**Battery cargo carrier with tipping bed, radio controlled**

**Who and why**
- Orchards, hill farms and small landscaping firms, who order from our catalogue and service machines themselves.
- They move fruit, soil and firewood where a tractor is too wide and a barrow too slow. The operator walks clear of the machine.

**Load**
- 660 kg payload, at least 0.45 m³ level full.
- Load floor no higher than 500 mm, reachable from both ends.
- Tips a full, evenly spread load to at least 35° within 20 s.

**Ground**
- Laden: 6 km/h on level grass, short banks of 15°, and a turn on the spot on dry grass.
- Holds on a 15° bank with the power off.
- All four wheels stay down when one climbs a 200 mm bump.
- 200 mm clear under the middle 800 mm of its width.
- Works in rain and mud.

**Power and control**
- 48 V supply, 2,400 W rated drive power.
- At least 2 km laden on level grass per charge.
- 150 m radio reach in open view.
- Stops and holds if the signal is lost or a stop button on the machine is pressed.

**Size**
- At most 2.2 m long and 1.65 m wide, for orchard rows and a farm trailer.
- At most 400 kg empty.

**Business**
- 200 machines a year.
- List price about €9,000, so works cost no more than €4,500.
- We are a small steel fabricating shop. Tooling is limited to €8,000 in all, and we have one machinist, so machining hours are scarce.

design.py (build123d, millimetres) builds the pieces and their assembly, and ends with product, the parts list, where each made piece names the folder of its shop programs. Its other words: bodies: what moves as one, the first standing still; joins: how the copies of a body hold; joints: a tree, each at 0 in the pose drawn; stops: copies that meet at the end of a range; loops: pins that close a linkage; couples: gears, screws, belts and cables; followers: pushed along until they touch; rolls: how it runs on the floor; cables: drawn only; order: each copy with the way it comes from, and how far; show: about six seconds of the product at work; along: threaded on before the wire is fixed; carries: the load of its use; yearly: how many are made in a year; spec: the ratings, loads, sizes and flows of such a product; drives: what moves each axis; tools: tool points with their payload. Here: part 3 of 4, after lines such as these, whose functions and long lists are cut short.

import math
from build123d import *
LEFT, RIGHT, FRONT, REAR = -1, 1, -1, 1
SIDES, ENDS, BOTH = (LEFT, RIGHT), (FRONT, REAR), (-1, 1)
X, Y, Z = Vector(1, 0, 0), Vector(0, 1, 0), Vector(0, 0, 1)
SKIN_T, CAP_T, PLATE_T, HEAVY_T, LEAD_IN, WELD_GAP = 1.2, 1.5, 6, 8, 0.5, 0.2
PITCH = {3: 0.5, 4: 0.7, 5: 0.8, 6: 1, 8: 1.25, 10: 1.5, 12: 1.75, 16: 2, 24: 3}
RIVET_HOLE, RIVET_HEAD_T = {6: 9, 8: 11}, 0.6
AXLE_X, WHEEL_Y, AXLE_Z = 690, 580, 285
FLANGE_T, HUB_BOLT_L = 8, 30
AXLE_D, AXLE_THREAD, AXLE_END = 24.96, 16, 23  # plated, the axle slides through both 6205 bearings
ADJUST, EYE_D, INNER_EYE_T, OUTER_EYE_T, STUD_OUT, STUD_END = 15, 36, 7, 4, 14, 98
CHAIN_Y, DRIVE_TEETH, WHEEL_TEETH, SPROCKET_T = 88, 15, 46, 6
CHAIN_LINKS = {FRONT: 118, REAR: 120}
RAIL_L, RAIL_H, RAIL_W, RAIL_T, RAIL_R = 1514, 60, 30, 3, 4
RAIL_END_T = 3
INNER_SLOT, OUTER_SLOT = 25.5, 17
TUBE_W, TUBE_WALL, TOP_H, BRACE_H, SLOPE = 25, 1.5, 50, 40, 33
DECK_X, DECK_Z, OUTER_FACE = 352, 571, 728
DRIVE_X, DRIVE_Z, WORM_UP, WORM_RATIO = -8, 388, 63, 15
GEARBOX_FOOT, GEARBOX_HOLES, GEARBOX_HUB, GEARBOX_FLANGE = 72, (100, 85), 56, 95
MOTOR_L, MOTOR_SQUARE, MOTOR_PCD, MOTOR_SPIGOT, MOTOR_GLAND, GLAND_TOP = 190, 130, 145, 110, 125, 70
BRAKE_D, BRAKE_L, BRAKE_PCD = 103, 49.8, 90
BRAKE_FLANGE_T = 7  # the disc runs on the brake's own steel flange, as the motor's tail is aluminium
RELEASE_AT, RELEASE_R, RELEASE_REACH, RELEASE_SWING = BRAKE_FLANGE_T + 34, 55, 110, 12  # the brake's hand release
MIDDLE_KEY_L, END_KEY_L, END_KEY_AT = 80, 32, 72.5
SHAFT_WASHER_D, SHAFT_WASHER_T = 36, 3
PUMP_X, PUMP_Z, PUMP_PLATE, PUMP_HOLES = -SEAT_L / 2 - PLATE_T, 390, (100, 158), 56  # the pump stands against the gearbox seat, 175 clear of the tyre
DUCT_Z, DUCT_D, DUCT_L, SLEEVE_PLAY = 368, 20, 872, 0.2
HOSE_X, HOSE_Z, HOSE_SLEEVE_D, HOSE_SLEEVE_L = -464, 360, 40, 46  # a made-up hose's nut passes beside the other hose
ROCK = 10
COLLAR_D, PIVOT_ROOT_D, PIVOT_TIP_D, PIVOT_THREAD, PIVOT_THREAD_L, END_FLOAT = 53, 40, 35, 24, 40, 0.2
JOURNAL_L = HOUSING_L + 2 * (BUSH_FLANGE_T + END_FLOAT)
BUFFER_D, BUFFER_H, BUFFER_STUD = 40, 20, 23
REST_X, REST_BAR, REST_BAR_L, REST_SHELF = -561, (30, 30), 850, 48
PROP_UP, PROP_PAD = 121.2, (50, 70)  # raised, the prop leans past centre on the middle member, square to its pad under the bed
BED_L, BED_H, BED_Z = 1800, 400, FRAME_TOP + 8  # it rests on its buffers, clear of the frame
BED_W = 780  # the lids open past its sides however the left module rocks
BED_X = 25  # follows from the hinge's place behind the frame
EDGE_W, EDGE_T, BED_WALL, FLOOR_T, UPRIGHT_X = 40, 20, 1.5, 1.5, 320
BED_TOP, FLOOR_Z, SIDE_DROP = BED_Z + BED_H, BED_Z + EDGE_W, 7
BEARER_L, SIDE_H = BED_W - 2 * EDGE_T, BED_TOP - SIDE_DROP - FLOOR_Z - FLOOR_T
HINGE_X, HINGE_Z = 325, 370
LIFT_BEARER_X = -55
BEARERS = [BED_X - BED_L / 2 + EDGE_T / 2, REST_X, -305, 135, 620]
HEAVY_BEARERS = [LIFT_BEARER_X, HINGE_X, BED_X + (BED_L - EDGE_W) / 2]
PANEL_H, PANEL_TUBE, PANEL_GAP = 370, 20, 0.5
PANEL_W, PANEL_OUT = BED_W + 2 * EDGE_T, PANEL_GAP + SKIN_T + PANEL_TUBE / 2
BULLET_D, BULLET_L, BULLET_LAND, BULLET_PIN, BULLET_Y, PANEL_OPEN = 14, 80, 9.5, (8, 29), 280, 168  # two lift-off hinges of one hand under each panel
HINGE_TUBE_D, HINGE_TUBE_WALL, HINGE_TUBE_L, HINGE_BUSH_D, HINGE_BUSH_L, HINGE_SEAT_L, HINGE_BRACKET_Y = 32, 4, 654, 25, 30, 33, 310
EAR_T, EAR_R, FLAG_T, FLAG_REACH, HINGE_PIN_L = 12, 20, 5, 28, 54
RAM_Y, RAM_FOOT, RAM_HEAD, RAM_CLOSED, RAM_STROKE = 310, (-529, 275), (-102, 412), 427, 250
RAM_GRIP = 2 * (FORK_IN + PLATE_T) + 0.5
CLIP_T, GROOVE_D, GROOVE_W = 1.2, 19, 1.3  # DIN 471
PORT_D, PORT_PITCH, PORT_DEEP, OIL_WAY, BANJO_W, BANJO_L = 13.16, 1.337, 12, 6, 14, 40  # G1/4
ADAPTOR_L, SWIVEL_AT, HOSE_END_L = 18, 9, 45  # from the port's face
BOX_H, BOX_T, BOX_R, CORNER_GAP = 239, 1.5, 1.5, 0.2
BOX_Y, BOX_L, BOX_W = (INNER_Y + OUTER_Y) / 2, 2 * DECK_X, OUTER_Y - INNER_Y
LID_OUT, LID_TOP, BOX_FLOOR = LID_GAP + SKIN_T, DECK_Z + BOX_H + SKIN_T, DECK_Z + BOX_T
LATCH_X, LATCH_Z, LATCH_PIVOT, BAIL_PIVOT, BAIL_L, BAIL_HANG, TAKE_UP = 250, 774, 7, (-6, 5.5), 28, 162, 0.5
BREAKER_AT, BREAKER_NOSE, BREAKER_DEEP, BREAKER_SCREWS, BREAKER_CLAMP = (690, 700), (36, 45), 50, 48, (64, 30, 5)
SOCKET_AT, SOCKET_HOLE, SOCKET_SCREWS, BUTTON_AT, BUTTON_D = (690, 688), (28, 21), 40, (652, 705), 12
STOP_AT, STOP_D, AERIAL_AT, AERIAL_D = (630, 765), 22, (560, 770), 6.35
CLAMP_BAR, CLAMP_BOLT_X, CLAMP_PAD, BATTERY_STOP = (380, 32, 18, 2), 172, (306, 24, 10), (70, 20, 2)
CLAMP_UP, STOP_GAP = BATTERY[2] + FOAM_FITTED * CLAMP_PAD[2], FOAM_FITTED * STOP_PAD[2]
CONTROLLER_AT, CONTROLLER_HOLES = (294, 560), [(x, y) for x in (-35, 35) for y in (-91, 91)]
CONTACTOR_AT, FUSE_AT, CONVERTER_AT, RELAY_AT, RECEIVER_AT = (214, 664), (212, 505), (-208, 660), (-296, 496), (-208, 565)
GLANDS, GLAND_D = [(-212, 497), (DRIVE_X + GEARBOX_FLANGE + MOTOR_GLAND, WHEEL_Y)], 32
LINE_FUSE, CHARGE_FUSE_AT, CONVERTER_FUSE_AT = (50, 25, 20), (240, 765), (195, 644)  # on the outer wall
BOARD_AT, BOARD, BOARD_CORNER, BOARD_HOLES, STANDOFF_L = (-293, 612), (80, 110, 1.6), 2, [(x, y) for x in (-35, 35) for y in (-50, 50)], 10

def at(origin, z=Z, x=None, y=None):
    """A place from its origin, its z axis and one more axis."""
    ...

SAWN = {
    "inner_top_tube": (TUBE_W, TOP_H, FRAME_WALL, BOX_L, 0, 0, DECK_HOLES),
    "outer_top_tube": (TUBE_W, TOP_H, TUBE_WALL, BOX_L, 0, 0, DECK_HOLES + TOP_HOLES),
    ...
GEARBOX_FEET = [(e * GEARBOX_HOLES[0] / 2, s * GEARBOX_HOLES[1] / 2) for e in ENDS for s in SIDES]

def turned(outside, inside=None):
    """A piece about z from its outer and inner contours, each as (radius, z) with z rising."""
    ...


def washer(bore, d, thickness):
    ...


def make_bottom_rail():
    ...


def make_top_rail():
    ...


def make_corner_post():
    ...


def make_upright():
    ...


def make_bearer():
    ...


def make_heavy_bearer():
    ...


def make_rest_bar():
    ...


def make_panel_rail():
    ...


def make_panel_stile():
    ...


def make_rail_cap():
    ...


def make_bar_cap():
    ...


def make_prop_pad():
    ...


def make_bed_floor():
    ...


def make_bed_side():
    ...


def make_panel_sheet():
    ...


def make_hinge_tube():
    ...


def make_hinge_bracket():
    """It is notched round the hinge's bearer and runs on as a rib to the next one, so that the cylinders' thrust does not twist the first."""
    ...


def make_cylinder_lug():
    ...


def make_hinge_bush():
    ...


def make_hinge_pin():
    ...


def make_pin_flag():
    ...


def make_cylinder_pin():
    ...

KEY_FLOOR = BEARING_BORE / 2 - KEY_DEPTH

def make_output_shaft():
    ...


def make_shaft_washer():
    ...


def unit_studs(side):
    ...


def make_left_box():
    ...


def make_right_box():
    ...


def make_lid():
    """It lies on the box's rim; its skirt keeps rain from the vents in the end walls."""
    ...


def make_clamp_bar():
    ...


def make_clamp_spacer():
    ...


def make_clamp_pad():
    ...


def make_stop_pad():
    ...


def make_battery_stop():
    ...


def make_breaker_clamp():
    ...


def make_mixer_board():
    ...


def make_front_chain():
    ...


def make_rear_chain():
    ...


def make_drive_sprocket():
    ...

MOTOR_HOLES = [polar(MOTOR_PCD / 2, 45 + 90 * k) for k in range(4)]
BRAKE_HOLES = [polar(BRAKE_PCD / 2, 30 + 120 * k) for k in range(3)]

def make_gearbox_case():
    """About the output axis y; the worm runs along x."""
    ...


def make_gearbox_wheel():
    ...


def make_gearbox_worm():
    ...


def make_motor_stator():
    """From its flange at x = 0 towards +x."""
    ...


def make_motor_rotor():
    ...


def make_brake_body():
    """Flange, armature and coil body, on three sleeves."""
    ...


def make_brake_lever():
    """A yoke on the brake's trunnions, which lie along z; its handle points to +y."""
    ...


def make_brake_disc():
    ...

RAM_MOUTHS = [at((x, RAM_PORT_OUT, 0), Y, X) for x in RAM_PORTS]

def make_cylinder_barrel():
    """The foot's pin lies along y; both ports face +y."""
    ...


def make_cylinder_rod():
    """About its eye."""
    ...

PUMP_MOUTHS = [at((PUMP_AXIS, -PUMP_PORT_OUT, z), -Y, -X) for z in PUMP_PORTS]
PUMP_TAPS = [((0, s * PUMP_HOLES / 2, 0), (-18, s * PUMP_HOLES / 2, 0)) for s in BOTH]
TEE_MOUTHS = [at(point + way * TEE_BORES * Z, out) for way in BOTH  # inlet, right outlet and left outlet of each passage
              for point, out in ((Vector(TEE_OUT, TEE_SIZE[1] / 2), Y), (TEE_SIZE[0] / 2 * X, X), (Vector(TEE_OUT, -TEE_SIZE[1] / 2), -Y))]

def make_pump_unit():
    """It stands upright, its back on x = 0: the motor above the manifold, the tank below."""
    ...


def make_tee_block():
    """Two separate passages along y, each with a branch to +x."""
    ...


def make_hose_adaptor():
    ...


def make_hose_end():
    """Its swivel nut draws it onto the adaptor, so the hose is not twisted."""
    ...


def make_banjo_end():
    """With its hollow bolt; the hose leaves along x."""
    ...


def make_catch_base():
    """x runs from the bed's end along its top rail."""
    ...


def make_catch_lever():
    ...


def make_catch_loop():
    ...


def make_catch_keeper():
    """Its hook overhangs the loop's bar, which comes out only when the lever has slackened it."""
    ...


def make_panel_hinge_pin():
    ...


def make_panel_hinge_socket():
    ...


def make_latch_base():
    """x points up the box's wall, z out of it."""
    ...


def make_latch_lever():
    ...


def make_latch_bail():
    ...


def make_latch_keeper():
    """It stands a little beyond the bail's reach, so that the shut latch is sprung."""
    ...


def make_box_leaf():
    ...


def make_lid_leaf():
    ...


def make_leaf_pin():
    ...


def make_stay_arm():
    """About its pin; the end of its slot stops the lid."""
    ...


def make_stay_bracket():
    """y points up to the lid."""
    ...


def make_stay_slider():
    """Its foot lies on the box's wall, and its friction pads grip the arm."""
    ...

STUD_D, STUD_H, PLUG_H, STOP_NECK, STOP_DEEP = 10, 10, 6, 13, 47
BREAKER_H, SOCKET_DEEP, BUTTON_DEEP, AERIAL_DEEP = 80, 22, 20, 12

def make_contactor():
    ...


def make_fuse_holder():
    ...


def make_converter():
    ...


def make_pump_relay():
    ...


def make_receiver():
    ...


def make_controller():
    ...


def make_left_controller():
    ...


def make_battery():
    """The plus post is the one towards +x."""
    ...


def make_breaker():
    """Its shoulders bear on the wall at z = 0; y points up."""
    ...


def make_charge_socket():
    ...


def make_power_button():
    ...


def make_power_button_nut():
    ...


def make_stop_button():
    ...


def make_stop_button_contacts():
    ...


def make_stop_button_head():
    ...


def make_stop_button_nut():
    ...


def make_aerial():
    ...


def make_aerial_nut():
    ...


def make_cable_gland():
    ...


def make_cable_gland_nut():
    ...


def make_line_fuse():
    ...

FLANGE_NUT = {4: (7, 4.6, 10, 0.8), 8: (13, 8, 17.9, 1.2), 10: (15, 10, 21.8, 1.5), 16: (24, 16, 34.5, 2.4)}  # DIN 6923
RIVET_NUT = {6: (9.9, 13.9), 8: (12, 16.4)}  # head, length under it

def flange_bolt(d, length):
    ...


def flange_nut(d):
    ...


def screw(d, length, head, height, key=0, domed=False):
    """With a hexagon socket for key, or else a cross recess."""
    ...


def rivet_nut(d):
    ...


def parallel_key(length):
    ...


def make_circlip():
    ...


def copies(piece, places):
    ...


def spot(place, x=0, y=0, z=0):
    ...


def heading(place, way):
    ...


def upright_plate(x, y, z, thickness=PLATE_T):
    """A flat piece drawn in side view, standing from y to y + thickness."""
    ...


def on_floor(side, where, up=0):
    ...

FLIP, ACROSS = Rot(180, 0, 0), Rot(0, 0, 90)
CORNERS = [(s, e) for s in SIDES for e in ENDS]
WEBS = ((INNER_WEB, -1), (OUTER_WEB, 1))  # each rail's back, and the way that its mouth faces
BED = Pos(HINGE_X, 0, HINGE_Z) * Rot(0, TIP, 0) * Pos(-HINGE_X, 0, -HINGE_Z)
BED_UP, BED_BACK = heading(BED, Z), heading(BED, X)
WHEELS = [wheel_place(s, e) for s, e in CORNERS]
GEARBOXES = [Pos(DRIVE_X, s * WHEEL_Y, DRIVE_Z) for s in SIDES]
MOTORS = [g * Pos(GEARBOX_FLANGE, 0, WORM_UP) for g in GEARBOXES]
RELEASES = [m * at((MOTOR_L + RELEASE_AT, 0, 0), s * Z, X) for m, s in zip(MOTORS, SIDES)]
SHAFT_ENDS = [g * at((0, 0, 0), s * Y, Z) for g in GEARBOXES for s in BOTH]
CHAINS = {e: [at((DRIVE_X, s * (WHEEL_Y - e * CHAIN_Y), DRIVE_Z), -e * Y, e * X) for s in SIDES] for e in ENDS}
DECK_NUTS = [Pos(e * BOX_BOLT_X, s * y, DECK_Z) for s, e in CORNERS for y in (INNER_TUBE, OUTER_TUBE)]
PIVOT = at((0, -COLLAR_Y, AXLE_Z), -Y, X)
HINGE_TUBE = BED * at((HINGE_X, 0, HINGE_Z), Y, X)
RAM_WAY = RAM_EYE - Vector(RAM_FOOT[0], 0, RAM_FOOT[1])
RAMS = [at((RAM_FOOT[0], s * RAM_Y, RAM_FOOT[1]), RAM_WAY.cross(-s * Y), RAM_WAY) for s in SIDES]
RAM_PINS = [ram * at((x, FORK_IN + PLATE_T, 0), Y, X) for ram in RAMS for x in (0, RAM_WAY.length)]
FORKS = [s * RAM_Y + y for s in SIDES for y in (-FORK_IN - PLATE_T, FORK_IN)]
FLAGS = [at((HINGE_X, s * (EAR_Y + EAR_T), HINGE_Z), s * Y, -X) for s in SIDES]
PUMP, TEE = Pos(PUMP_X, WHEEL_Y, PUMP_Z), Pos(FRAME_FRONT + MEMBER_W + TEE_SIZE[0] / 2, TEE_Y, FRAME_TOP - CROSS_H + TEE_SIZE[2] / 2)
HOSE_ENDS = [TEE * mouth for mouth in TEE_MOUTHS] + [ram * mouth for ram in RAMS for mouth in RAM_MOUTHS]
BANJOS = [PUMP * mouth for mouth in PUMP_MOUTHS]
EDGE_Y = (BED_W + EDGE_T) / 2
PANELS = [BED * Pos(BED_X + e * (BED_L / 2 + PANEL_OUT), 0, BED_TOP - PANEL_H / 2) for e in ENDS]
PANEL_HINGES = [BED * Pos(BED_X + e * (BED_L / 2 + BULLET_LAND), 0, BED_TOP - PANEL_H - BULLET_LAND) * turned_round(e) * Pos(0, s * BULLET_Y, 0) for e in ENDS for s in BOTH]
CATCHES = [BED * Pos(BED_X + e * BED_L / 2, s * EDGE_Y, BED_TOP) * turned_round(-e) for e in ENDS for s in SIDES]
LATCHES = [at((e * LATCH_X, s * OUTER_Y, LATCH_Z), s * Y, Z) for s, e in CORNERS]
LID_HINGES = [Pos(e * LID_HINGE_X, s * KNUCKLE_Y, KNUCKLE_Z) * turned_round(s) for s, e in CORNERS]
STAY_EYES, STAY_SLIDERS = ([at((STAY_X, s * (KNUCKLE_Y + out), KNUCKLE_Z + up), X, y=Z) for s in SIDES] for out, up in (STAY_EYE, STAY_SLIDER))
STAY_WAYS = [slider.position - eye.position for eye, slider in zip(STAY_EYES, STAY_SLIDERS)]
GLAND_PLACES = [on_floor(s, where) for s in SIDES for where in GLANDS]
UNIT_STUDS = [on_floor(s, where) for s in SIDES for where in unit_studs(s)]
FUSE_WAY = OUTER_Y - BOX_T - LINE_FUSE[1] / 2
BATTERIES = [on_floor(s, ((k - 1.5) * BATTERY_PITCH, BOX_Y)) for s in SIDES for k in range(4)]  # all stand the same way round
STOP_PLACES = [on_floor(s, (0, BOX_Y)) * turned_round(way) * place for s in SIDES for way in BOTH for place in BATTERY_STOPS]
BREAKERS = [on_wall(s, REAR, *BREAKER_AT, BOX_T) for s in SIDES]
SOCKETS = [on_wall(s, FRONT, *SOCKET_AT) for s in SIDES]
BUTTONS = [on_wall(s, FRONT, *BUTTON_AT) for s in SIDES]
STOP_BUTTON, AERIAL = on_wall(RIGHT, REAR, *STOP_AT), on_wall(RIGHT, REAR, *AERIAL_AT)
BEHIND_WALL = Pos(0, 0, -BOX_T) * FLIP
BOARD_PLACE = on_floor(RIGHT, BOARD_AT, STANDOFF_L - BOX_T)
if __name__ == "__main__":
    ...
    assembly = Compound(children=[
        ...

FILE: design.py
        *copies(flange_nut(8), [at((e * (RAIL_L / 2 + RAIL_END_T), s * (y + way * STUD_OUT), AXLE_Z), e * X) for s, e in CORNERS for y, way in WEBS]),  # Adjuster nut
        # drives
        *copies(make_gearbox_case(), GEARBOXES),  # Gearbox case
        *copies(make_gearbox_wheel(), GEARBOXES),  # Gearbox wheel
        *copies(make_gearbox_worm(), [g * Pos(0, 0, WORM_UP) for g in GEARBOXES]),  # Gearbox worm
        *copies(make_motor_stator(), MOTORS),  # Motor stator
        *copies(make_motor_rotor(), MOTORS),  # Motor rotor
        *copies(screw(8, 20, 13, 8, 6), [m * at((10, y, z), X) for m in MOTORS for y, z in MOTOR_HOLES]),  # Motor screw
        *copies(make_brake_body(), [m * Pos(MOTOR_L, 0, 0) for m in MOTORS]),  # Brake body
        *copies(make_brake_disc(), [m * Pos(MOTOR_L + BRAKE_FLANGE_T, 0, 0) for m in MOTORS]),  # Brake disc
        *copies(make_brake_lever(), RELEASES),  # Brake lever
        *copies(screw(5, 60, 8.5, 5, 4), [m * at((MOTOR_L + BRAKE_L, y, z), X) for m in MOTORS for y, z in BRAKE_HOLES]),  # Brake screw
        *copies(make_output_shaft(), SHAFT_ENDS[1::2]),  # Output shaft
        *copies(parallel_key(MIDDLE_KEY_L), [g * Pos(0, 0, KEY_FLOOR) * ACROSS for g in GEARBOXES]),  # Gearbox key
        *copies(parallel_key(END_KEY_L), [g * Pos(0, s * END_KEY_AT, KEY_FLOOR) * ACROSS for g in GEARBOXES for s in BOTH]),  # Sprocket key
        *copies(make_drive_sprocket(), [p * Pos(0, 0, CHAIN_Y) for p in SHAFT_ENDS]),  # Drive sprocket
        *copies(make_shaft_washer(), [p * Pos(0, 0, CHAIN_Y + SPROCKET_T / 2) for p in SHAFT_ENDS]),  # Shaft washer
        *copies(flange_bolt(8, 20), [p * Pos(0, 0, CHAIN_Y + SPROCKET_T / 2 + SHAFT_WASHER_T) for p in SHAFT_ENDS]),  # Shaft bolt
        *copies(flange_bolt(8, 20), [g * Pos(x, y, -GEARBOX_FOOT - PLATE_T) * FLIP for g in GEARBOXES for x, y in GEARBOX_FEET]),  # Gearbox bolt
        *copies(make_front_chain(), CHAINS[FRONT]),  # Front chain
        *copies(make_rear_chain(), CHAINS[REAR]),  # Rear chain
        # bed
        *copies(make_bottom_rail(), [BED * Pos(BED_X, s * (BED_W - EDGE_T) / 2, BED_Z + EDGE_W / 2) for s in SIDES]),  # Bottom rail
        *copies(make_bearer(), [BED * Pos(x, 0, BED_Z + EDGE_W / 2) * ACROSS for x in BEARERS]),  # Bearer
        *copies(make_heavy_bearer(), [BED * Pos(x, 0, BED_Z + EDGE_W / 2) * ACROSS for x in HEAVY_BEARERS]),  # Heavy bearer
        BED * Pos(REST_X, 0, BED_Z - REST_BAR[1] / 2) * ACROSS * make_rest_bar(),  # Rest bar-1
        *copies(make_bar_cap(), [BED * at((REST_X, s * REST_BAR_L / 2, BED_Z - REST_BAR[1] / 2), -s * Y, X) for s in SIDES]),  # Bar cap
        *copies(make_rail_cap(), [BED * at((BED_X + e * BED_L / 2, s * (BED_W - EDGE_T) / 2, BED_Z + EDGE_W / 2), -e * X, Y) for s, e in CORNERS]),  # Rail cap
        BED * Pos(BED_X, 0, FLOOR_Z) * make_bed_floor(),  # Bed floor-1
        BED * Pos(LIFT_BEARER_X + (EDGE_W + PROP_PAD[0]) / 2, 0, FLOOR_Z - HEAVY_T) * make_prop_pad(),  # Prop pad-1
        *copies(make_bed_side(), [BED * at((BED_X, s * BED_W / 2, FLOOR_Z + FLOOR_T + SIDE_H / 2), -s * Y, X) for s in SIDES]),  # Bed side
        *copies(make_top_rail(), [BED * Pos(BED_X, s * EDGE_Y, BED_TOP - EDGE_W / 2) for s in SIDES]),  # Top rail
        *copies(make_corner_post(), [BED * at((BED_X + e * (BED_L - EDGE_W) / 2, s * EDGE_Y, BED_Z + (BED_H - EDGE_W / 2) / 2), e * X, Z) for s, e in CORNERS]),  # Corner post
        *copies(make_upright(), [BED * at((BED_X + e * UPRIGHT_X, s * EDGE_Y, BED_Z + (BED_H - EDGE_W) / 2), X, Z) for s, e in CORNERS]),  # Upright
        *copies(make_panel_hinge_pin(), [p * at((0, 0, 0), -Y, -X) for p in PANEL_HINGES]),  # Panel hinge pin
        *copies(make_panel_hinge_socket(), [p * at(WELD_GAP * Y, Y, Z) for p in PANEL_HINGES]),  # Panel hinge socket
        *copies(make_panel_rail(), [p * at((0, 0, s * (PANEL_H - PANEL_TUBE) / 2), s * Z, Y) for p in PANELS for s in BOTH]),  # Panel rail
        *copies(make_panel_stile(), [p * at((0, s * (PANEL_W - PANEL_TUBE) / 2, 0), s * Y, Z) for p in PANELS for s in SIDES]),  # Panel stile
        *copies(make_panel_sheet(), [p * at((-e * PANEL_TUBE / 2, 0, 0), -e * X, Y) for p, e in zip(PANELS, ENDS)]),  # Panel sheet
        *copies(make_catch_base(), CATCHES),  # Catch base
        *copies(make_catch_lever(), CATCHES),  # Catch lever
        *copies(make_catch_loop(), CATCHES),  # Catch loop
        *copies(make_catch_keeper(), CATCHES),  # Catch keeper
        # tipping gear
        HINGE_TUBE * make_hinge_tube(),  # Hinge tube-1
        *copies(make_hinge_bracket(), [BED * upright_plate(HINGE_X, s * HINGE_BRACKET_Y - PLATE_T / 2, HINGE_Z) for s in SIDES]),  # Hinge bracket
        *copies(make_hinge_bush(), [HINGE_TUBE * at((0, 0, s * HINGE_TUBE_L / 2), s * Z) for s in SIDES]),  # Hinge bush
        *copies(make_pin_flag(), FLAGS),  # Pin flag
        *copies(make_hinge_pin(), [f * Pos(0, 0, FLAG_T + 5) for f in FLAGS]),  # Hinge pin
        *copies(flange_bolt(8, 16), [f * Pos(FLAG_REACH, 0, FLAG_T) for f in FLAGS]),  # Flag bolt
        *copies(make_cylinder_lug(), [BED * upright_plate(RAM_HEAD[0], y, RAM_HEAD[1]) for y in FORKS]),  # Cylinder lug
        *copies(make_cylinder_barrel(), RAMS),  # Cylinder barrel
        *copies(make_cylinder_rod(), [r * Pos(RAM_WAY.length, 0, 0) for r in RAMS]),  # Cylinder rod
        *copies(make_cylinder_pin(), RAM_PINS),  # Cylinder pin
        *copies(make_circlip(), [p * Pos(0, 0, -RAM_GRIP - GROOVE_W) for p in RAM_PINS]),  # Circlip
        PUMP * make_pump_unit(),  # Pump unit-1
        *copies(flange_bolt(8, 20), [PUMP * at((PLATE_T, s * PUMP_HOLES / 2, 0), X) for s in BOTH]),  # Pump bolt
        TEE * make_tee_block(),  # Tee block-1
        *copies(make_hose_adaptor(), HOSE_ENDS),  # Hose adaptor
        *copies(make_hose_end(), HOSE_ENDS),  # Hose end
        *copies(make_banjo_end(), BANJOS),  # Banjo end
        # boxes
        Pos(0, -BOX_Y, DECK_Z) * make_left_box(),  # Left box-1
        Pos(0, BOX_Y, DECK_Z) * make_right_box(),  # Right box-1
        *copies(flange_bolt(6, 16), [p * Pos(0, 0, BOX_T) for p in DECK_NUTS]),  # Box bolt
        *copies(make_lid(), [Pos(0, s * BOX_Y, LID_TOP) * FLIP for s in SIDES]),  # Lid
        *copies(make_box_leaf(), LID_HINGES),  # Box leaf
        *copies(make_lid_leaf(), LID_HINGES),  # Lid leaf
        *copies(make_leaf_pin(), LID_HINGES),  # Leaf pin
        *copies(make_latch_base(), LATCHES),  # Latch base
        *copies(make_latch_lever(), LATCHES),  # Latch lever
        *copies(make_latch_bail(), [p * Pos(BAIL_PIVOT[0], 0, BAIL_PIVOT[1]) * Rot(0, -BAIL_HANG, 0) for p in LATCHES]),  # Latch bail
        *copies(make_latch_keeper(), LATCHES),  # Latch keeper
        *copies(make_stay_bracket(), STAY_EYES),  # Stay bracket
        *copies(make_stay_arm(), [at(eye.position, X, way) for eye, way in zip(STAY_EYES, STAY_WAYS)]),  # Stay arm
        *copies(make_stay_slider(), STAY_SLIDERS),  # Stay slider
        *copies(make_cable_gland(), GLAND_PLACES),  # Cable gland
        *copies(make_cable_gland_nut(), [p * BEHIND_WALL for p in GLAND_PLACES]),  # Cable gland nut
        # electrics
        *copies(make_battery(), BATTERIES),  # Battery
        *copies(make_battery_stop(), STOP_PLACES),  # Battery stop
        *copies(make_stop_pad(), [p * at((0, 0, BATTERY_STOP[1] / 2), -Y, X) for p in STOP_PLACES]),  # Stop pad
        *copies(make_clamp_pad(), [on_floor(s, (0, BOX_Y), CLAMP_UP - CLAMP_PAD[2]) for s in SIDES]),  # Clamp pad
        *copies(make_clamp_bar(), [on_floor(s, (0, BOX_Y), CLAMP_UP) for s in SIDES]),  # Clamp bar
        *copies(rivet_nut(8), [on_floor(s, (e * CLAMP_BOLT_X, BOX_Y)) for s, e in CORNERS]),  # Rivet nut M8
        *copies(make_clamp_spacer(), [on_floor(s, (e * CLAMP_BOLT_X, BOX_Y), RIVET_HEAD_T) for s, e in CORNERS]),  # Clamp spacer

        *copies(screw(8, 200, 13, 8, 6), [on_floor(s, (e * CLAMP_BOLT_X, BOX_Y), CLAMP_UP + CLAMP_BAR[3]) for s, e in CORNERS]),  # Clamp screw
        on_floor(LEFT, CONTROLLER_AT) * make_left_controller(),  # Left controller-1
        on_floor(RIGHT, CONTROLLER_AT) * make_controller(),  # Right controller-1
        *copies(make_contactor(), [on_floor(s, CONTACTOR_AT) for s in SIDES]),  # Contactor
        *copies(make_fuse_holder(), [on_floor(s, FUSE_AT) for s in SIDES]),  # Fuse holder
        on_floor(RIGHT, CONVERTER_AT) * make_converter(),  # Converter-1
        on_floor(RIGHT, RELAY_AT) * make_pump_relay(),  # Pump relay-1
        on_floor(RIGHT, RECEIVER_AT) * make_receiver(),  # Receiver-1
        *copies(turned([(2, 0), (2, 10)]), [p * Pos(0, 0, -BOX_T) for p in UNIT_STUDS]),  # Unit stud
        *copies(flange_nut(4), [p * Pos(0, 0, 2) for p in UNIT_STUDS]),  # Unit nut
        *copies(make_line_fuse(), [Pos(CHARGE_FUSE_AT[0], s * FUSE_WAY, CHARGE_FUSE_AT[1]) for s in SIDES]),  # Charge fuse
        Pos(CONVERTER_FUSE_AT[0], FUSE_WAY, CONVERTER_FUSE_AT[1]) * make_line_fuse(),  # Converter fuse-1
        *copies(make_breaker(), BREAKERS),  # Breaker
        *copies(make_breaker_clamp(), [b * Pos(0, 0, -BREAKER_DEEP - BREAKER_CLAMP[2]) for b in BREAKERS]),  # Breaker clamp
        *copies(screw(4, 60, 8, 3.1, domed=True), [b * Pos(s * BREAKER_SCREWS / 2, 0, BOX_T) for b in BREAKERS for s in BOTH]),  # Breaker screw
        *copies(make_charge_socket(), SOCKETS),  # Charge socket
        *copies(screw(2.9, 9.5, 5.6, 2.4, domed=True), [p * Pos(s * SOCKET_SCREWS / 2, 0, 3) for p in SOCKETS for s in BOTH]),  # Socket screw
        *copies(make_power_button(), BUTTONS),  # Power button
        *copies(make_power_button_nut(), [p * BEHIND_WALL for p in BUTTONS]),  # Power button nut
        STOP_BUTTON * make_stop_button(),  # Stop button-1
        STOP_BUTTON * make_stop_button_head(),  # Stop button head-1
        STOP_BUTTON * make_stop_button_contacts(),  # Stop button contacts-1
        STOP_BUTTON * BEHIND_WALL * make_stop_button_nut(),  # Stop button nut-1
        AERIAL * make_aerial(),  # Aerial-1
        AERIAL * BEHIND_WALL * make_aerial_nut(),  # Aerial nut-1
        BOARD_PLACE * make_mixer_board(),  # Mixer board-1
        *copies(washer(3, 4.2, STANDOFF_L), [BOARD_PLACE * Pos(x, y, -STANDOFF_L) for x, y in BOARD_HOLES]),  # Standoff
        *copies(screw(3, 6, 5.6, 2.4, domed=True), [BOARD_PLACE * Pos(x, y, BOARD[2]) for x, y in BOARD_HOLES]),  # Board screw
    ])


# ---------------------------------------------------------------- product

def xyz(v):
    return [round(c, 3) for c in Vector(v)]


def n(name, *numbers):
    return [f"{name}-{k}" for k in numbers]


def each(name, count, block=0):
    """The copies of a piece in one block, where each side, wheel or panel has count of them."""
    return n(name, *range(block * count + 1, (block + 1) * count + 1))


def one(name, block=0):
    return f"{name}-{block + 1}"


def thread(male, d, start, end, pitch=None):
    return {"male": male, "d": d, "pitch": pitch or PITCH[d], "from": xyz(start), "to": xyz(end)}


GREY, ZINC, BLACK = "#4c4f57 paint", "zinc steel", "black paint"
MILD, S355, SHEET, C45, BRONZE = "mild steel S235", "structural steel S355", "steel DC01", "steel C45", "phosphor bronze"


def made(material, finish, *names, **more):
    return {name: {"folder": name.lower().replace(" ", "_"), "material": material, "finish": finish, **more} for name in names}


def bought(what, material, finish, grams, *threads, **more):
    return {"bought": what, "material": material, "finish": finish, "grams": grams, **({"threads": list(threads)} if threads else {}), **more}


def oil_threads(mouths):
    return [thread(False, PORT_D, mouth.position, spot(mouth, z=-PORT_DEEP), PORT_PITCH) for mouth in mouths]


def bought_bolt(d, length, grams, finish=ZINC):
    return bought(f"serrated hex flange bolt M{d} x {length}, class 8.8, {finish}, DIN 6921", "steel, class 8.8", finish, grams, thread(True, d, -max(2, length - 40) * Z, -length * Z))


def bought_nut(d, grams, finish=ZINC):
    return bought(f"serrated flange nut M{d}, class 8, {finish}, DIN 6923", "steel, class 8", finish, grams, thread(False, d, 0 * Z, FLANGE_NUT[d][1] * Z))


def bought_rivet_nut(d, grams):
    return bought(f"small-head steel rivet nut M{d}, grip 0.5 to 3", ZINC, ZINC, grams, thread(False, d, -RIVET_NUT[d][1] * Z, (d + 0.5 - RIVET_NUT[d][1]) * Z))


WHEEL_UNIT = "wheel with herringbone pneumatic tyre 5.00-12, inner tube and steel rim, 4 x 114.3, 530 kg at 7 km/h"
GEARBOX_UNIT = "worm gearbox size 63, 15:1, hollow output 25, feet tapped M8, with bearings, lip seals and breather"
MOTOR_UNIT = "brushless traction motor 48 V 1200 W, 7.6 N m at 1500 rpm, 22.8 N m peak, 3000 rpm top speed, three Hall sensors, thermistor, keyed shaft at both ends"
BRAKE_UNIT = "enclosed spring-applied brake 12 N m, 48 V 25 W, bore 14, with steel flange and latching hand release"
RAM_UNIT = f"hydraulic cylinder 40/25 x {RAM_STROKE}, double acting, cross tubes for 20 mm pins, ports G1/4 with hose-burst valve, 180 bar"
BUFFER_UNIT = "rubber bump stop 40 x 20 with stud M8 x 23, 3 kN"
STAY_UNIT = "weld-on sliding friction lid stay 220, 130 N, with clip-on lid bracket"
GLAND_UNIT = "cable gland M32 x 1.5 with multi-hole insert, nylon, IP68"
BULLET_UNIT = f"weld-on lift-off bullet hinge {BULLET_D} x {BULLET_L}, 60 kg a pair"
HOSE_TAIL = thread(True, PORT_D, 0 * Z, (2 - PORT_DEEP) * Z, PORT_PITCH)
CATCH_UNIT, LATCH_UNIT = "weld-on over-centre sideboard catch 185 with keeper, 2000 N", "weld-on toggle latch 60 x 22 with keeper, 500 N"
HINGE_UNIT, STOP_UNIT = "weld-on cranked butt hinge 60 x 31 with a loose pin", "mushroom emergency stop switch for a 22 mm hole, twist to release, two break contacts 10 A"
BUTTON_UNIT, AERIAL_UNIT = "latching two-pole metal push button 12 mm, 48 V 2 A", "stub aerial 2.4 GHz with SMA bulkhead socket"
CONTROLLER_UNIT = "reversible brushless motor controller 48 V 50 A, 150 A in the phases, with field weakening, Hall and thermistor inputs and 48 V brake output, {}-hand terminals"
CHAIN_UNIT = {end: f"roller chain 520, {links} pitches" for end, links in CHAIN_LINKS.items()}

PIECES = {
    **made(S355, GREY, *[name.replace("_", " ").capitalize() for name, size in SAWN.items() if size[0] >= TUBE_W]),
    **made(MILD, GREY, *[name.replace("_", " ").capitalize() for name, size in SAWN.items() if size[0] < TUBE_W]),
    **made(MILD, GREY, "Outer cheek", "Inner cheek", "Pivot housing", "Member cap", "Prop lug", "Prop rest", "Gearbox plate", "Seat web", "Pump plate", "Battery stop"),
    **made(S355, GREY, "Pivot rail", "Inner rail", "Outer rail", "Rail end", "Rail doubler", "Stop lug", "Mount plate", "Mount pad", "Cylinder ear", "Hinge ear", "Rest shelf",
           "Hinge tube", "Hinge bracket", "Cylinder lug", "Prop pad"),
    **made(S355, GREY, "Pivot shaft", threads=[thread(True, PIVOT_THREAD, -(JOURNAL_L + PIVOT_THREAD_L) * Z, -(JOURNAL_L + 5) * Z)]),
    **made(SHEET, GREY, "Cover", "Bed floor", "Bed side", "Rail cap", "Bar cap", "Prop cap", "Panel sheet", "Left box", "Right box", "Lid"),
    **made(SHEET, ZINC, "Clamp bar"),
    **made(S355, BLACK, "Hub barrel", "Hub flange"),
    **made(C45, BLACK, "Wheel sprocket"),
    **made(C45, ZINC, "Axle", "Output shaft", "Cylinder pin"),
    **made(S355, ZINC, "Hinge pin", "Inner spacer", "Middle spacer", "Outer spacer"),
    **made(MILD, ZINC, "Shaft washer", "Thrust washer", "Pin flag", "Breaker clamp", "Prop sleeve", "Clamp spacer"),
    **made(BRONZE, "bronze", "Pivot bush", "Hinge bush"),
    **made("foam", "black rubber", "Clamp pad", "Stop pad"),  # closed-cell EPDM sponge
    **made("FR4", "green", "Mixer board"),
    "Tyre": bought(WHEEL_UNIT, "rubber NR", "#262528 rubber", 7000),
    "Rim": bought(WHEEL_UNIT, "steel", BLACK, 3200),
    "Bearing outer ring": {"bought": "BEARING 6205"},
    "Bearing inner ring": {"bought": "BEARING 6205"},
    **{f"{which} adjuster": bought(f"chain adjuster, eye {bore}, stud M8", ZINC, ZINC, 60, thread(True, 8, (40, 0, STUD_OUT - RAIL_T), (STUD_END, 0, STUD_OUT - RAIL_T)))
       for which, bore in (("Inner", INNER_SLOT), ("Outer", OUTER_SLOT))},
    "Front chain": bought(CHAIN_UNIT[FRONT], "steel", "blackened steel", 1400),
    "Rear chain": bought(CHAIN_UNIT[REAR], "steel", "blackened steel", 1420),
    "Drive sprocket": bought("hardened sprocket 520, 15 teeth, bore 25, keyway 8", C45, "blackened steel", 460),
    "Gearbox case": bought(GEARBOX_UNIT, "aluminium", "#3d6aa8 paint", 3700, *[thread(False, 8, (x, y, -GEARBOX_FOOT), (x, y, 16 - GEARBOX_FOOT)) for x, y in GEARBOX_FEET],
                           *[thread(False, 8, (GEARBOX_FLANGE, y, WORM_UP + z), (GEARBOX_FLANGE - 12, y, WORM_UP + z)) for y, z in MOTOR_HOLES]),
    "Gearbox wheel": bought(GEARBOX_UNIT, "bronze", "bronze", 1900),
    "Gearbox worm": bought(GEARBOX_UNIT, "hardened steel", "steel", 600),
    "Motor stator": bought(MOTOR_UNIT, "aluminium", BLACK, 5900, *[thread(False, 5, (MOTOR_L, y, z), (MOTOR_L - 12, y, z)) for y, z in BRAKE_HOLES]),
    "Motor rotor": bought(MOTOR_UNIT, "steel", "steel", 2600),
    "Brake body": bought(BRAKE_UNIT, "steel", ZINC, 1787),
    "Brake disc": bought(BRAKE_UNIT, "steel hub, aluminium disc with linings", "black linings", 144),
    "Brake lever": bought(BRAKE_UNIT, "steel", ZINC, 100),
    "Cylinder barrel": bought(RAM_UNIT, "steel", BLACK, 2860, *oil_threads(RAM_MOUTHS)),
    "Cylinder rod": bought(RAM_UNIT, "steel, hard chromed", "chrome", 1850),
    "Pump unit": bought("upright reversible hydraulic power unit 48 V 800 W, IP65, 2.3 l/min, relief 110 bar up and 30 bar down, pilot-operated check valves, manual lowering valve, 0.7 l tank",
                        "aluminium", BLACK, 5500, *oil_threads(PUMP_MOUTHS), *[thread(False, 8, *ends) for ends in PUMP_TAPS]),
    "Tee block": bought("weld-on twin hydraulic tee block G1/4, 250 bar", MILD, GREY, 1100, *oil_threads(TEE_MOUTHS)),
    "Hose adaptor": bought("hydraulic adaptor G1/4 male with captive seal to G1/4 male with 60 degree cone, 350 bar", ZINC, ZINC, 32, HOSE_TAIL, thread(True, PORT_D, ADAPTOR_L * Z, 7 * Z, PORT_PITCH)),
    "Hose end": bought("swaged hose end DN5 with swivel nut G1/4, 60 degree cone, 210 bar", ZINC, ZINC, 48, thread(False, PORT_D, SWIVEL_AT * Z, ADAPTOR_L * Z, PORT_PITCH)),
    "Banjo end": bought("swaged banjo hose end DN5, with hollow bolt G1/4 and seals, 210 bar", ZINC, ZINC, 85, HOSE_TAIL),
    "Buffer stud": bought(BUFFER_UNIT, ZINC, ZINC, 29, thread(True, 8, 0 * Z, -BUFFER_STUD * Z)),
    "Buffer": bought(BUFFER_UNIT, "rubber NR", "black rubber", 26),
    "Grease nipple": bought("straight cone-head grease nipple M6 x 1", ZINC, ZINC, 3.1, thread(True, 6, -5.5 * Z, 0 * Z)),
    **{f"Catch {part}": bought(CATCH_UNIT, MILD, GREY, grams) for part, grams in (("base", 40), ("lever", 90), ("loop", 25), ("keeper", 8))},
    **{f"Latch {part}": bought(LATCH_UNIT, MILD, GREY, grams) for part, grams in (("base", 8), ("lever", 9), ("bail", 3), ("keeper", 3))},
    "Panel hinge pin": bought(BULLET_UNIT, MILD, GREY, 57),
    "Panel hinge socket": bought(BULLET_UNIT, MILD, GREY, 35),
    "Box leaf": bought(HINGE_UNIT, MILD, GREY, 15),
    "Lid leaf": bought(HINGE_UNIT, MILD, GREY, 13),
    "Leaf pin": bought(HINGE_UNIT, MILD, GREY, 3.5),
    **{f"Stay {part}": bought(STAY_UNIT, MILD, GREY, grams) for part, grams in (("bracket", 9), ("arm", 37), ("slider", 18))},
    "Battery": bought("sealed lead-acid traction battery 12 V 20 Ah, M5 terminals", "ABS", "#2f6b45 plastic", 6000),
    "Left controller": bought(CONTROLLER_UNIT.format("left"), "aluminium", "aluminium", 950),
    "Right controller": bought(CONTROLLER_UNIT.format("right"), "aluminium", "aluminium", 950),
    "Contactor": bought("DC contactor 48 V 100 A, with a two-pole auxiliary make contact 2 A, coil 12 V 6 W", "PA6", "black plastic", 280),
    "Fuse holder": bought("fuse holder with 80 A 58 V bolt-down fuse", "PA6", "black plastic", 50),
    **{f"{name} fuse": bought(f"in-line blade fuse {amps} A 58 V, in a holder with adhesive foot", "PA6", "black plastic", 15) for name, amps in (("Charge", 10), ("Converter", 3))},
    "Converter": bought("potted DC converter 48 V to 12 V 5 A, with enable input and cut-off at 42 V", "aluminium", "aluminium", 120),
    "Pump relay": bought("reversing contactor 48 V 60 A, two coils 12 V 6 W, with 40 A fuse", "PA6", "black plastic", 420),
    "Receiver": bought("radio receiver 2.4 GHz, 6 channels, 5 V, with failsafe and adhesive pad", "ABS", "black plastic", 15),
    "Breaker": bought("two-pole DC circuit breaker 63 A, 36 wide", "PA6", "white plastic", 210),
    "Charge socket": bought("three-pin charging socket 48 V 10 A with flap", "PA6", "black plastic", 18),
    "Power button": bought(BUTTON_UNIT, "stainless steel 304", "chrome", 12, thread(True, BUTTON_D, -0.5 * Z, -BUTTON_DEEP * Z, 0.75)),
    "Power button nut": bought(BUTTON_UNIT, "stainless steel 304", "chrome", 1, thread(False, BUTTON_D, 0 * Z, 2.5 * Z, 0.75)),
    "Stop button": bought(STOP_UNIT, "PA6", "yellow plastic", 14, thread(True, STOP_D, -0.5 * Z, -STOP_NECK * Z, 1.5)),
    "Stop button contacts": bought(STOP_UNIT, "PA6", "grey plastic", 28),
    "Stop button head": bought(STOP_UNIT, "PA6", "red plastic", 9),
    "Stop button nut": bought(STOP_UNIT, "PA6", "grey plastic", 4, thread(False, STOP_D, 0 * Z, 6 * Z, 1.5)),
    "Aerial": bought(AERIAL_UNIT, "brass", "black plastic", 8, thread(True, AERIAL_D, -0.5 * Z, -AERIAL_DEEP * Z, 0.706)),
    "Aerial nut": bought(AERIAL_UNIT, "brass", "brass", 0.4, thread(False, AERIAL_D, 0 * Z, 2 * Z, 0.706)),
    "Cable gland": bought(GLAND_UNIT, "PA6", "light grey plastic", 32, thread(True, GLAND_D, -0.5 * Z, -9 * Z, 1.5)),
    "Cable gland nut": bought(GLAND_UNIT, "PA6", "light grey plastic", 5.5, thread(False, GLAND_D, 0 * Z, 7 * Z, 1.5)),
    "Cable conduit": bought(f"PVC conduit {DUCT_D} x 1.5, cut to {DUCT_L}", "PVC", "black plastic", 105),
    "Hose sleeve": bought(f"PVC conduit {HOSE_SLEEVE_D} x 1.5, cut to {HOSE_SLEEVE_L}", "PVC", "black plastic", 12),
    "Hub bolt": bought_bolt(10, HUB_BOLT_L, 33, "blackened steel"),
    "Mount bolt": bought_bolt(12, 25, 46),
    **{name: bought_bolt(8, 20, 17) for name in ("Shaft bolt", "Gearbox bolt", "Pump bolt")},
    "Flag bolt": bought_bolt(8, 16, 15),
    "Box bolt": bought_bolt(6, 16, 8),
    "Hub nut": bought_nut(10, 13),
    "Axle nut": bought_nut(AXLE_THREAD, 52, "yellow zinc steel"),
    **{name: bought_nut(8, 8) for name in ("Adjuster nut", "Buffer nut")},
    "Unit nut": bought_nut(4, 1.5),
    "Rivet nut M6": bought_rivet_nut(6, 3.4),
    "Rivet nut M8": bought_rivet_nut(8, 5.3),
    "Gearbox key": bought(f"parallel key DIN6885 A 8 x 7 x {MIDDLE_KEY_L}, steel C45", C45, "bright steel", 34),
    "Sprocket key": bought(f"parallel key DIN6885 A 8 x 7 x {END_KEY_L}, steel C45", C45, "bright steel", 13),
    "Circlip": bought("shaft circlip DIN 471 20 x 1.2, groove 19 x 1.3", "spring steel", "blackened spring steel", 1.3, flexible=True),
    # Flange bolts and nuts lock by their teeth, the prop and pivot nuts by their inserts; the other screws are set with threadlocker.
    "Cover screw": {"bought": "ISO7380 M6x16", "finish": "yellow zinc steel"},
    "Motor screw": {"bought": "ISO4762 M8x20"},
    "Brake screw": {"bought": "ISO4762 M5x60"},
    "Clamp screw": {"bought": "ISO4762 M8x200"},
    "Mount dowel": {"bought": "ISO2338 12x24"},
    "Prop bolt": {"bought": "ISO4017 M10x55"},
    "Prop nut": {"bought": "ISO7040 M10"},
    "Pivot nut": {"bought": "ISO7040 M24"},
    "Unit stud": {"bought": "STUD M4x10"},
    "Socket screw": {"bought": "TAPPING 2.9x9.5"},
    "Breaker screw": bought("pan head machine screw M4 x 60, DIN 7985, zinc plated", ZINC, ZINC, 6, thread(True, 4, -20 * Z, -60 * Z)),
    "Board screw": {"bought": "ISO7045 M3x6"},
    "Standoff": {"bought": "STANDOFF M3x10"},
}

BODIES, JOINS, JOINTS, COUPLES, LOOPS, FOLLOWERS, DRIVES = {"frame": []}, [], [], [], [], [], []
SIDE_NAME, END_NAME = {LEFT: "left", RIGHT: "right"}, {FRONT: "front", REAR: "rear"}
MODULE = {LEFT: "left module", RIGHT: "frame"}
WHEEL_NAMES = [f"{SIDE_NAME[s]} {END_NAME[e]} wheel" for s, e in CORNERS]


def join(how, firsts, seconds):
    JOINS.extend([a, b, how] for a in ([firsts] if isinstance(firsts, str) else firsts) for b in ([seconds] if isinstance(seconds, str) else seconds))


def joint(name, on, members, point, axis, travel=None, kind="hinge", body=None, **more):
    BODIES[body or name] = members
    JOINTS.append({"name": name, "type": kind, "on": on, "moves": body or name, "at": xyz(point), "axis": xyz(Vector(axis).normalized()), **({"range": travel} if travel else {}), **more})


def put(names, way, travel):
    return {"put": [names] if isinstance(names, str) else names, "from": xyz(way), "travel": travel}


def put_along(names, *moves):
    return {"put": [names] if isinstance(names, str) else names, "path": [xyz(move) for move in moves]}


def start(names):
    return {"put": [names] if isinstance(names, str) else names}


def group(name, steps):
    return {"group": name, "steps": steps}


def members(steps):
    return [copy for step in steps for copy in (members(step["steps"]) if "group" in step else step["put"]) if not copy.startswith("@")]


def tee_steps(name):
    return [put(n(name, k, k + 3), way, 30) for k, way in ((1, Y), (2, X), (3, -Y))]


def centre_frame_steps():
    """MIG welded in a jig, the pivot bracket first and bored by itself; bushes and dowels go in after painting."""
    sides, cross = ["Left member-1", "Right member-1"], each("Cross member", 2) + ["Middle member-1"]
    join("weld", sides, cross)
    join("weld", "Outer cheek-1", [sides[0], "Pivot housing-1"])
    join("weld", "Inner cheek-1", ["Middle member-1", "Pivot housing-1"])
    join("weld", sides[1], each("Mount pad", 2))
    join("weld", "Cross member-1", each("Cylinder ear", 4) + ["Tee block-1"])
    join("weld", "Cross member-2", each("Hinge ear", 2))
    join("weld", each("Prop lug", 2), ["Middle member-1", "Prop rest-1"])
    for k in range(2):
        join("weld", sides[k], each("Member cap", 2, k))
        join("weld", one("Rest shelf", k), one("Member cap", 2 * k))
    join("weld", "Service prop-1", each("Prop cap", 2))
    join("press", "Pivot housing-1", each("Pivot bush", 2))
    for pad, dowel in zip(each("Mount pad", 2), each("Mount dowel", 2)):
        join("press", pad, dowel)
    join("glue", "Cable conduit-1", sides)  # both are bedded in sealant
    join("glue", "Hose sleeve-1", sides[1])
    return [start(sides[0]), put(cross, Y, 60), put(sides[1], Y, 60),
            group("pivot bracket", [start("Pivot housing-1"), put("Outer cheek-1", -Y, 30), put("Inner cheek-1", Y, 30)]), put("@pivot bracket", -Z, 110),
            put(n("Member cap", 1, 3), -X, 20), put(n("Member cap", 2, 4), X, 20), put(each("Rest shelf", 2), -X, 20),
            put(each("Mount pad", 2), Y, 30), put(each("Cylinder ear", 4), -Z, 50), put(each("Hinge ear", 2), X, 40),
            put(each("Prop lug", 2), -X, 40), put("Prop rest-1", -Z, 30), put("Tee block-1", X, 40), put("Pivot bush-1", Y, 60), put("Pivot bush-2", -Y, 60),
            put("Grease nipple-1", -X, 20), put(each("Buffer stud", 2) + each("Buffer", 2), Z, 70), put(each("Buffer nut", 2), -Z, 40),
            *tee_steps("Hose adaptor"), put(each("Mount dowel", 2), Y, 30),
            put("Cable conduit-1", Y, 900), put("Hose sleeve-1", Y, 60),
            group("prop", [start("Service prop-1"), put("Prop cap-1", -X, 20), put("Prop cap-2", X, 20), put("Prop sleeve-1", Y, 40)]),
            put("@prop", Z, 60), put("Prop bolt-1", -Y, 70), put("Prop nut-1", Y, 30)]


def side_frame_steps(k, side):
    """MIG welded in a jig with dummy axles that hold the rails 0.5 wide, for the axle nuts to draw in; rivet nuts are set after painting."""
    out, ties, webs, plate = side * Y, each("Gearbox tie", 2, k), each("Seat web", 2, k), one("Gearbox plate", k)
    rails, tops = ["Pivot rail-1" if side == LEFT else "Inner rail-1", one("Outer rail", k)], [one("Inner top tube", k), one("Outer top tube", k)]
    ends, nuts, deck_nuts = each("Rail end", 4, k), each("Rivet nut M6", 7, k), n("Rivet nut M6", *range(15 + 4 * k, 19 + 4 * k))
    join("weld", ties, rails + webs)
    join("weld", plate, webs)
    join("weld", each("End tie", 2, k), tops)
    steps = [start(rails[0]), put(ties, out, 40), put(rails[1], out, 40), put(webs, Z, 70), put(plate, Z, 30)]
    if side == LEFT:
        join("weld", "Pivot shaft-1", webs)
        join("weld", rails[0], each("Stop lug", 2) + ["Pivot shaft-1"])
        for j in range(2):
            join("weld", one("Rail doubler", j), [rails[0], "Pivot shaft-1", one("Stop lug", j)])
        steps += [put("Pivot shaft-1", Y, 240), put(each("Stop lug", 2), Y, 50), put(each("Rail doubler", 2), Y, 220)]
    for j, which in enumerate(("Inner", "Outer")):
        uprights = each(f"{which} post", 2, k) + each(f"{which} brace", 2, k)
        join("weld", [rails[j], tops[j]], uprights)
        join("weld", rails[j], ends[j::2])
        join("crimp", tops[j], deck_nuts[j::2])
        steps += [put(uprights[:2], Z, 40), put(tops[j], Z, 40), put(uprights[2:], Z, 60)]
    steps += [put(each("End tie", 2, k), Z, 70), put(ends[:2], -X, 20), put(ends[2:], X, 20)]
    if side == RIGHT:
        join("weld", rails[0], each("Mount plate", 2))
        join("weld", "Pump plate-1", [ties[0], plate])
        for j in range(2):
            join("weld", one("Mount plate", j), one("Inner post", 2 + j))
            join("weld", one("Mount tie", j), [one("Mount plate", j), *rails])
        steps += [put(each("Mount plate", 2), -Y, 30), put(each("Mount tie", 2), Y, 290), put("Pump plate-1", -X, 30)]
    for copy, host in zip(nuts, 3 * [tops[1]] + each("Outer post", 2, k) + each("Outer brace", 2, k)):
        join("crimp", copy, host)
    return steps + [put(nuts, out, 25), put(deck_nuts, Z, 25)]


def wheel_steps(w):
    """A pilot bar keeps the spacers on the wheel as it goes between the rails; the axle pushes it out."""
    side, end = CORNERS[w]
    way, barrel, flanges = heading(WHEELS[w], Z), one("Hub barrel", w), each("Hub flange", 2, w)
    bolts, nuts, outer, inner = each("Hub bolt", 8, w), each("Hub nut", 8, w), each("Bearing outer ring", 2, w), each("Bearing inner ring", 2, w)
    aside = [heading(WHEELS[w], Y), heading(WHEELS[w], X)]
    join("weld", barrel, flanges)
    join("press", barrel, outer)
    wheel, sprocket = [one("Rim", w), one("Tyre", w)], one("Wheel sprocket", w)
    joint(WHEEL_NAMES[w], MODULE[side], [barrel, sprocket, *flanges, *bolts, *nuts, *outer, *wheel], WHEELS[w].position, -Y)
    return [start(barrel), put(flanges[0], -way, 80), put(flanges[1], way, 30), put([outer[1], inner[1]], way, 70), put(one("Middle spacer", w), -way, 120),
            put([outer[0], inner[0]], -way, 40), *[put_along(bolts[j:4:2], (HUB_BOLT_L + 3) * way, 110 * aside[j]) for j in range(2)], put(sprocket, way, 30),
            put(bolts[4:], way, 40), *[put_along(nuts[4 + j::2], -18 * way, 160 * aside[j]) for j in range(2)],
            put(wheel, -way, 150), put(nuts[:4], -way, 70), put(one("Inner spacer", w), -side * Y, 70), put(one("Outer spacer", w), side * Y, 70)]


def drive_steps(k, side):
    name = SIDE_NAME[side]
    case, wheel, worm, stator, rotor, shaft = (one(part, k) for part in ("Gearbox case", "Gearbox wheel", "Gearbox worm", "Motor stator", "Motor rotor", "Output shaft"))
    keys, sprockets, washers, bolts = (each(part, 2, k) for part in ("Sprocket key", "Drive sprocket", "Shaft washer", "Shaft bolt"))
    joint(f"{name} shaft", MODULE[side], [wheel, shaft, one("Gearbox key", k), *keys, *sprockets, *washers, *bolts], GEARBOXES[k].position, -Y)
    joint(f"{name} rotor", MODULE[side], [worm, rotor, one("Brake disc", k)], MOTORS[k].position, X)
    outer, inner = sprockets[::-side]
    COUPLES.extend([{"follows": f"{name} shaft", "drive": WHEEL_NAMES[2 * k], "between": [outer, one("Wheel sprocket", 2 * k)], "ratio": WHEEL_TEETH / DRIVE_TEETH, "belt": one("Front chain", k)},
                    {"follows": WHEEL_NAMES[2 * k + 1], "drive": f"{name} shaft", "between": [one("Wheel sprocket", 2 * k + 1), inner], "ratio": DRIVE_TEETH / WHEEL_TEETH, "belt": one("Rear chain", k)},
                    {"follows": f"{name} rotor", "drive": f"{name} shaft", "ratio": WORM_RATIO, "between": [worm, wheel], "unit": True}])
    # 7.6 N m at 51 A and 22.8 N m at 150 A in the phases, through 46:1 at 72 per cent; both wheels of a side share it.
    # The rated torque holds to 3.5 km/h and the rated power from there to 7 km/h; the peak holds at a crawl, within the battery's 50 A.
    # Loaded, a turn on the spot asks 640 N m at a friction of 0.6, level grass 110 and a bank of 15 degrees 470. The controller cuts back when the winding is hot.
    DRIVES.append({"joint": WHEEL_NAMES[2 * k], "by": [stator, rotor], "rated": 250, "peak": 750, "speed": 390, "brake": True})
    # With both brakes released by hand, from behind the boxes, a dead machine can be towed.
    brake = [one(f"Brake {part}", k) for part in ("lever", "body", "disc")]
    joint(f"{name} brake release", MODULE[side], brake[:1], RELEASES[k].position, -side * Z, [0, RELEASE_SWING], holds_by=brake[:2])
    steps = [group(f"{name} keyed shaft", [start(shaft), put(one("Gearbox key", k), Z, 20)]),
             start([case, wheel, worm]), put([stator, rotor], X, 60), put(each("Motor screw", 4, k), X, 210),
             put(brake, X, 50), put(each("Brake screw", 3, k), X, 60), put(f"@{name} keyed shaft", Y, 170), put(keys, Z, 110)]
    return steps + [put(parts[j], s * Y, 50) for j, s in enumerate(BOTH) for parts in (sprockets, washers, bolts)]


def module_steps(k, side):
    name, out = SIDE_NAME[side], side * Y
    steps = side_frame_steps(k, side) + [put_along("Pump unit-1", -10 * X, 330 * Z), put(each("Pump bolt", 2), X, 70),
                                         put_along(each("Banjo end", 2), -25 * Y, 260 * Z)] * (side == RIGHT)
    steps += [group(f"{name} drive", drive_steps(k, side)), put_along(f"@{name} drive", 2 * Z, -10 * X, 300 * Z), put(each("Gearbox bolt", 4, k), -Z, 70)]
    for w in (2 * k, 2 * k + 1):
        away, nuts = CORNERS[w][1] * X, each("Axle nut", 2, w)
        steps += [put_along(one("Inner adjuster", w), -40 * away, -50 * out), put_along(one("Outer adjuster", w), -40 * away, 50 * out),
                  group(WHEEL_NAMES[w], wheel_steps(w)), put(f"@{WHEEL_NAMES[w]}", away, 400), put(one("Axle", w), -out, 320),
                  put(nuts[0], -out, 40), put(nuts[1], out, 40), put(each("Adjuster nut", 2, w), away, 40)]
    return steps + [{"put": [one(f"{end} chain", k)], "in_place": "threaded"} for end in ("Front", "Rear")]


def panel_steps(k, end):
    rails, stiles, sheet = each("Panel rail", 2, k), each("Panel stile", 2, k), one("Panel sheet", k)
    join("weld", stiles, rails)
    join("weld", sheet, rails + stiles)
    join("weld", rails[0], each("Panel hinge socket", 2, k))
    join("weld", rails[1], each("Catch keeper", 2, k))
    return [start(rails[0]), put(each("Panel hinge socket", 2, k), -BED_UP, 20), put(stiles, BED_UP, 40), put(rails[1], BED_UP, 40), put(sheet, -end * BED_BACK, 20), put(each("Catch keeper", 2, k), BED_UP, 20)]


def bed_steps():
    """Tubes are MIG welded all round, sheets by stitches."""
    bearers, heavy = each("Bearer", len(BEARERS)), each("Heavy bearer", len(HEAVY_BEARERS))
    join("weld", each("Bottom rail", 2), bearers + heavy + ["Rest bar-1"])
    join("weld", "Bed floor-1", each("Bottom rail", 2) + bearers + heavy)
    join("weld", "Rest bar-1", [bearers[1]] + each("Bar cap", 2))
    join("weld", "Prop pad-1", [heavy[0], "Bed floor-1"])
    join("weld", each("Cylinder lug", 4), [heavy[0], "Bed floor-1"])
    join("weld", each("Hinge bracket", 2), [heavy[1], bearers[-1], "Hinge tube-1", "Bed floor-1"])
    join("weld", bearers[0], each("Panel hinge pin", 2))
    join("weld", heavy[-1], each("Panel hinge pin", 2, 1))
    join("press", "Hinge tube-1", each("Hinge bush", 2))
    steps = [start("Bottom rail-1"), put(bearers + heavy, Y, 40), put("Bottom rail-2", Y, 40), put("Rest bar-1", -BED_UP, 30), put(each("Hinge bracket", 2), -BED_UP, 60),
             put("Hinge tube-1", Y, 760), put("Bed floor-1", BED_UP, 30), put(each("Cylinder lug", 4) + ["Prop pad-1"], -BED_UP, 70),
             put(n("Rail cap", 1, 3), -BED_BACK, 20), put(n("Rail cap", 2, 4), BED_BACK, 20), put("Bar cap-1", -Y, 20), put("Bar cap-2", Y, 20)]
    for k, side in enumerate(SIDES):
        posts, rails = each("Corner post", 2, k) + each("Upright", 2, k), [one("Bottom rail", k), one("Top rail", k)]
        join("weld", rails, posts)
        join("weld", rails[0], each("Rail cap", 2, k))
        join("weld", one("Bed side", k), ["Bed floor-1", rails[1]] + posts)
        join("weld", rails[1], n("Catch base", k + 1, k + 3))
        steps += [put(posts, side * Y, 30), put(rails[1], BED_UP, 60), put(one("Bed side", k), BED_UP, 380)]
    steps += [put(each("Panel hinge pin", 2, k), end * BED_BACK, 30) for k, end in enumerate(ENDS)]
    return steps + [put(each("Catch base", 4) + each("Catch lever", 4) + each("Catch loop", 4), BED_UP, 40),
                    put("Hinge bush-1", -Y, 45), put("Hinge bush-2", Y, 45), put("Grease nipple-2", BED_BACK, 20)]


def stud_names(name, side):
    first = len(unit_studs(LEFT)) * (side == RIGHT) + 1
    return n(name, *range(first, first + len(unit_studs(side))))


def box_steps(k, side):
    """Hinges, latches and the stay are spot welded, and the studs pressed in, before painting."""
    shell, lid, out = f"{SIDE_NAME[side].capitalize()} box-1", one("Lid", k), side * Y
    clinched = stud_names("Unit stud", side) + each("Standoff", 4) * (side == RIGHT)
    join("weld", shell, each("Box leaf", 2, k) + each("Latch base", 2, k) + each("Battery stop", 8, k) + [one("Stay slider", k)])
    join("weld", lid, each("Lid leaf", 2, k) + each("Latch keeper", 2, k) + [one("Stay bracket", k)])
    join("press", shell, clinched)
    join("crimp", shell, each("Rivet nut M8", 2, k))
    join("glue", shell, [one("Charge fuse", k)] + ["Converter fuse-1", "Receiver-1"] * (side == RIGHT))
    join("glue", one("Clamp pad", k), one("Clamp bar", k))
    for pad, stop in zip(each("Stop pad", 8, k), each("Battery stop", 8, k)):
        join("glue", pad, stop)
    return [start(shell), put(each("Battery stop", 8, k), Z, 260), put([c for part in ("base", "lever", "bail") for c in each(f"Latch {part}", 2, k)], out, 30), put(each("Box leaf", 2, k), -out, 20),
            put([one("Stay slider", k), one("Stay arm", k)], Z, 220), put(clinched, -Z, 20), put(each("Rivet nut M8", 2, k), Z, 270),
            put(each("Cable gland", 2, k), Z, 260), put(each("Cable gland nut", 2, k), -Z, 20), put(each("Stop pad", 8, k), Z, 260)]


def electrics_steps(k, side):
    name = SIDE_NAME[side]
    units = [f"{name.capitalize()} controller-1", one("Contactor", k), one("Fuse holder", k)] + ["Converter-1", "Pump relay-1", "Receiver-1", "Mixer board-1"] * (side == RIGHT)
    fuses = ["Converter fuse-1"] * (side == RIGHT) + [one("Charge fuse", k)]
    steps = [put(each("Box bolt", 4, k), Z, 270), put(units, Z, 260), put(stud_names("Unit nut", side) + each("Board screw", 4) * (side == RIGHT), Z, 260),
             put_along(one("Breaker", k), -40 * X, 170 * Z), put(one("Breaker clamp", k), Z, 140), put(each("Breaker screw", 2, k), X, 70),
             put([one("Charge socket", k), one("Power button", k)], -X, 40), put(each("Socket screw", 2, k), -X, 20), put_along(one("Power button nut", k), 30 * X, 130 * Z)]
    if side == RIGHT:
        steps += [put(["Stop button-1", "Stop button head-1", "Aerial-1"], X, 60), put_along(["Stop button nut-1", "Aerial nut-1"], -25 * X, 100 * Z), put_along("Stop button contacts-1", -10 * X, 110 * Z)]
    return steps + [put(fuses, Z, 200), *[put(block, Z, 260) for block in each("Battery", 4, k)], put(each("Clamp spacer", 2, k), Z, 260),
                    group(f"{name} clamp", [start(one("Clamp bar", k)), put(one("Clamp pad", k), -Z, 10)]), put(f"@{name} clamp", Z, 90), put(each("Clamp screw", 2, k), Z, 280),
                    group(f"{name} lid", [start(one("Lid", k)), put(each("Lid leaf", 2, k), -side * Y, 20), put(each("Latch keeper", 2, k), side * Y, 20), put(one("Stay bracket", k), -Z, 30)]),
                    put(f"@{name} lid", Z, 40), put(each("Leaf pin", 2, k), side * X, 65),
                    put(one("Cover", k), side * Y, 30), put(each("Cover screw", 7, k), side * Y, 30)]


# The stop lugs meet the frame on an arm of 268 mm. Loaded, with one left wheel in the air, a lug bears 3400 N m: 12.7 kN, at 175 MPa.
# The ground under the left wheels sets this joint
joint("rock", "frame", [], PIVOT.position, Y, [-ROCK, ROCK], body=MODULE[LEFT], holds_by="load")
MODULES = [module_steps(k, s) for k, s in enumerate(SIDES)]
BOXES = [box_steps(k, s) for k, s in enumerate(SIDES)]
ELECTRICS = [electrics_steps(k, s) for k, s in enumerate(SIDES)]
BED_STEPS, PANEL_STEPS = bed_steps(), [panel_steps(k, e) for k, e in enumerate(ENDS)]

ORDER = centre_frame_steps()
for k, side in enumerate(SIDES):
    ORDER += [put([one("Cylinder barrel", k), one("Cylinder rod", k)], X, 70), put(one("Cylinder pin", 2 * k), -side * Y, 90), put(one("Circlip", 2 * k), side * Y, 12),
              put(each("Hose adaptor", 2, 3 + k), -side * Y, 30)]
ORDER += [group("bed", BED_STEPS), put("@bed", BED_UP, 150)]
for k, side in enumerate(SIDES):
    join("weld", one("Hinge pin", k), one("Pin flag", k))
    ORDER += [group(f"hinge pin {k + 1}", [start(one("Hinge pin", k)), put(one("Pin flag", k), side * Y, 20)]), put(f"@hinge pin {k + 1}", side * Y, 60),
              put(one("Flag bolt", k), side * Y, 30), put(one("Cylinder pin", 2 * k + 1), -side * Y, 90), put(one("Circlip", 2 * k + 1), side * Y, 12)]
ORDER += [group("right module", MODULES[1]), put("@right module", Y, 60), put(each("Mount bolt", 4), Y, 320),
          *tee_steps("Hose end"), *[put(each("Hose end", 2, 3 + k), -side * Y, 30) for k, side in enumerate(SIDES)],
          group("left module", MODULES[0]), put("@left module", -Y, 230), put("Thrust washer-1", Y, 60), put("Pivot nut-1", Y, 60)]
for k, side in enumerate(SIDES):
    ORDER += [group(f"{SIDE_NAME[side]} box", BOXES[k]), put(f"@{SIDE_NAME[side]} box", Z, 60), *ELECTRICS[k]]
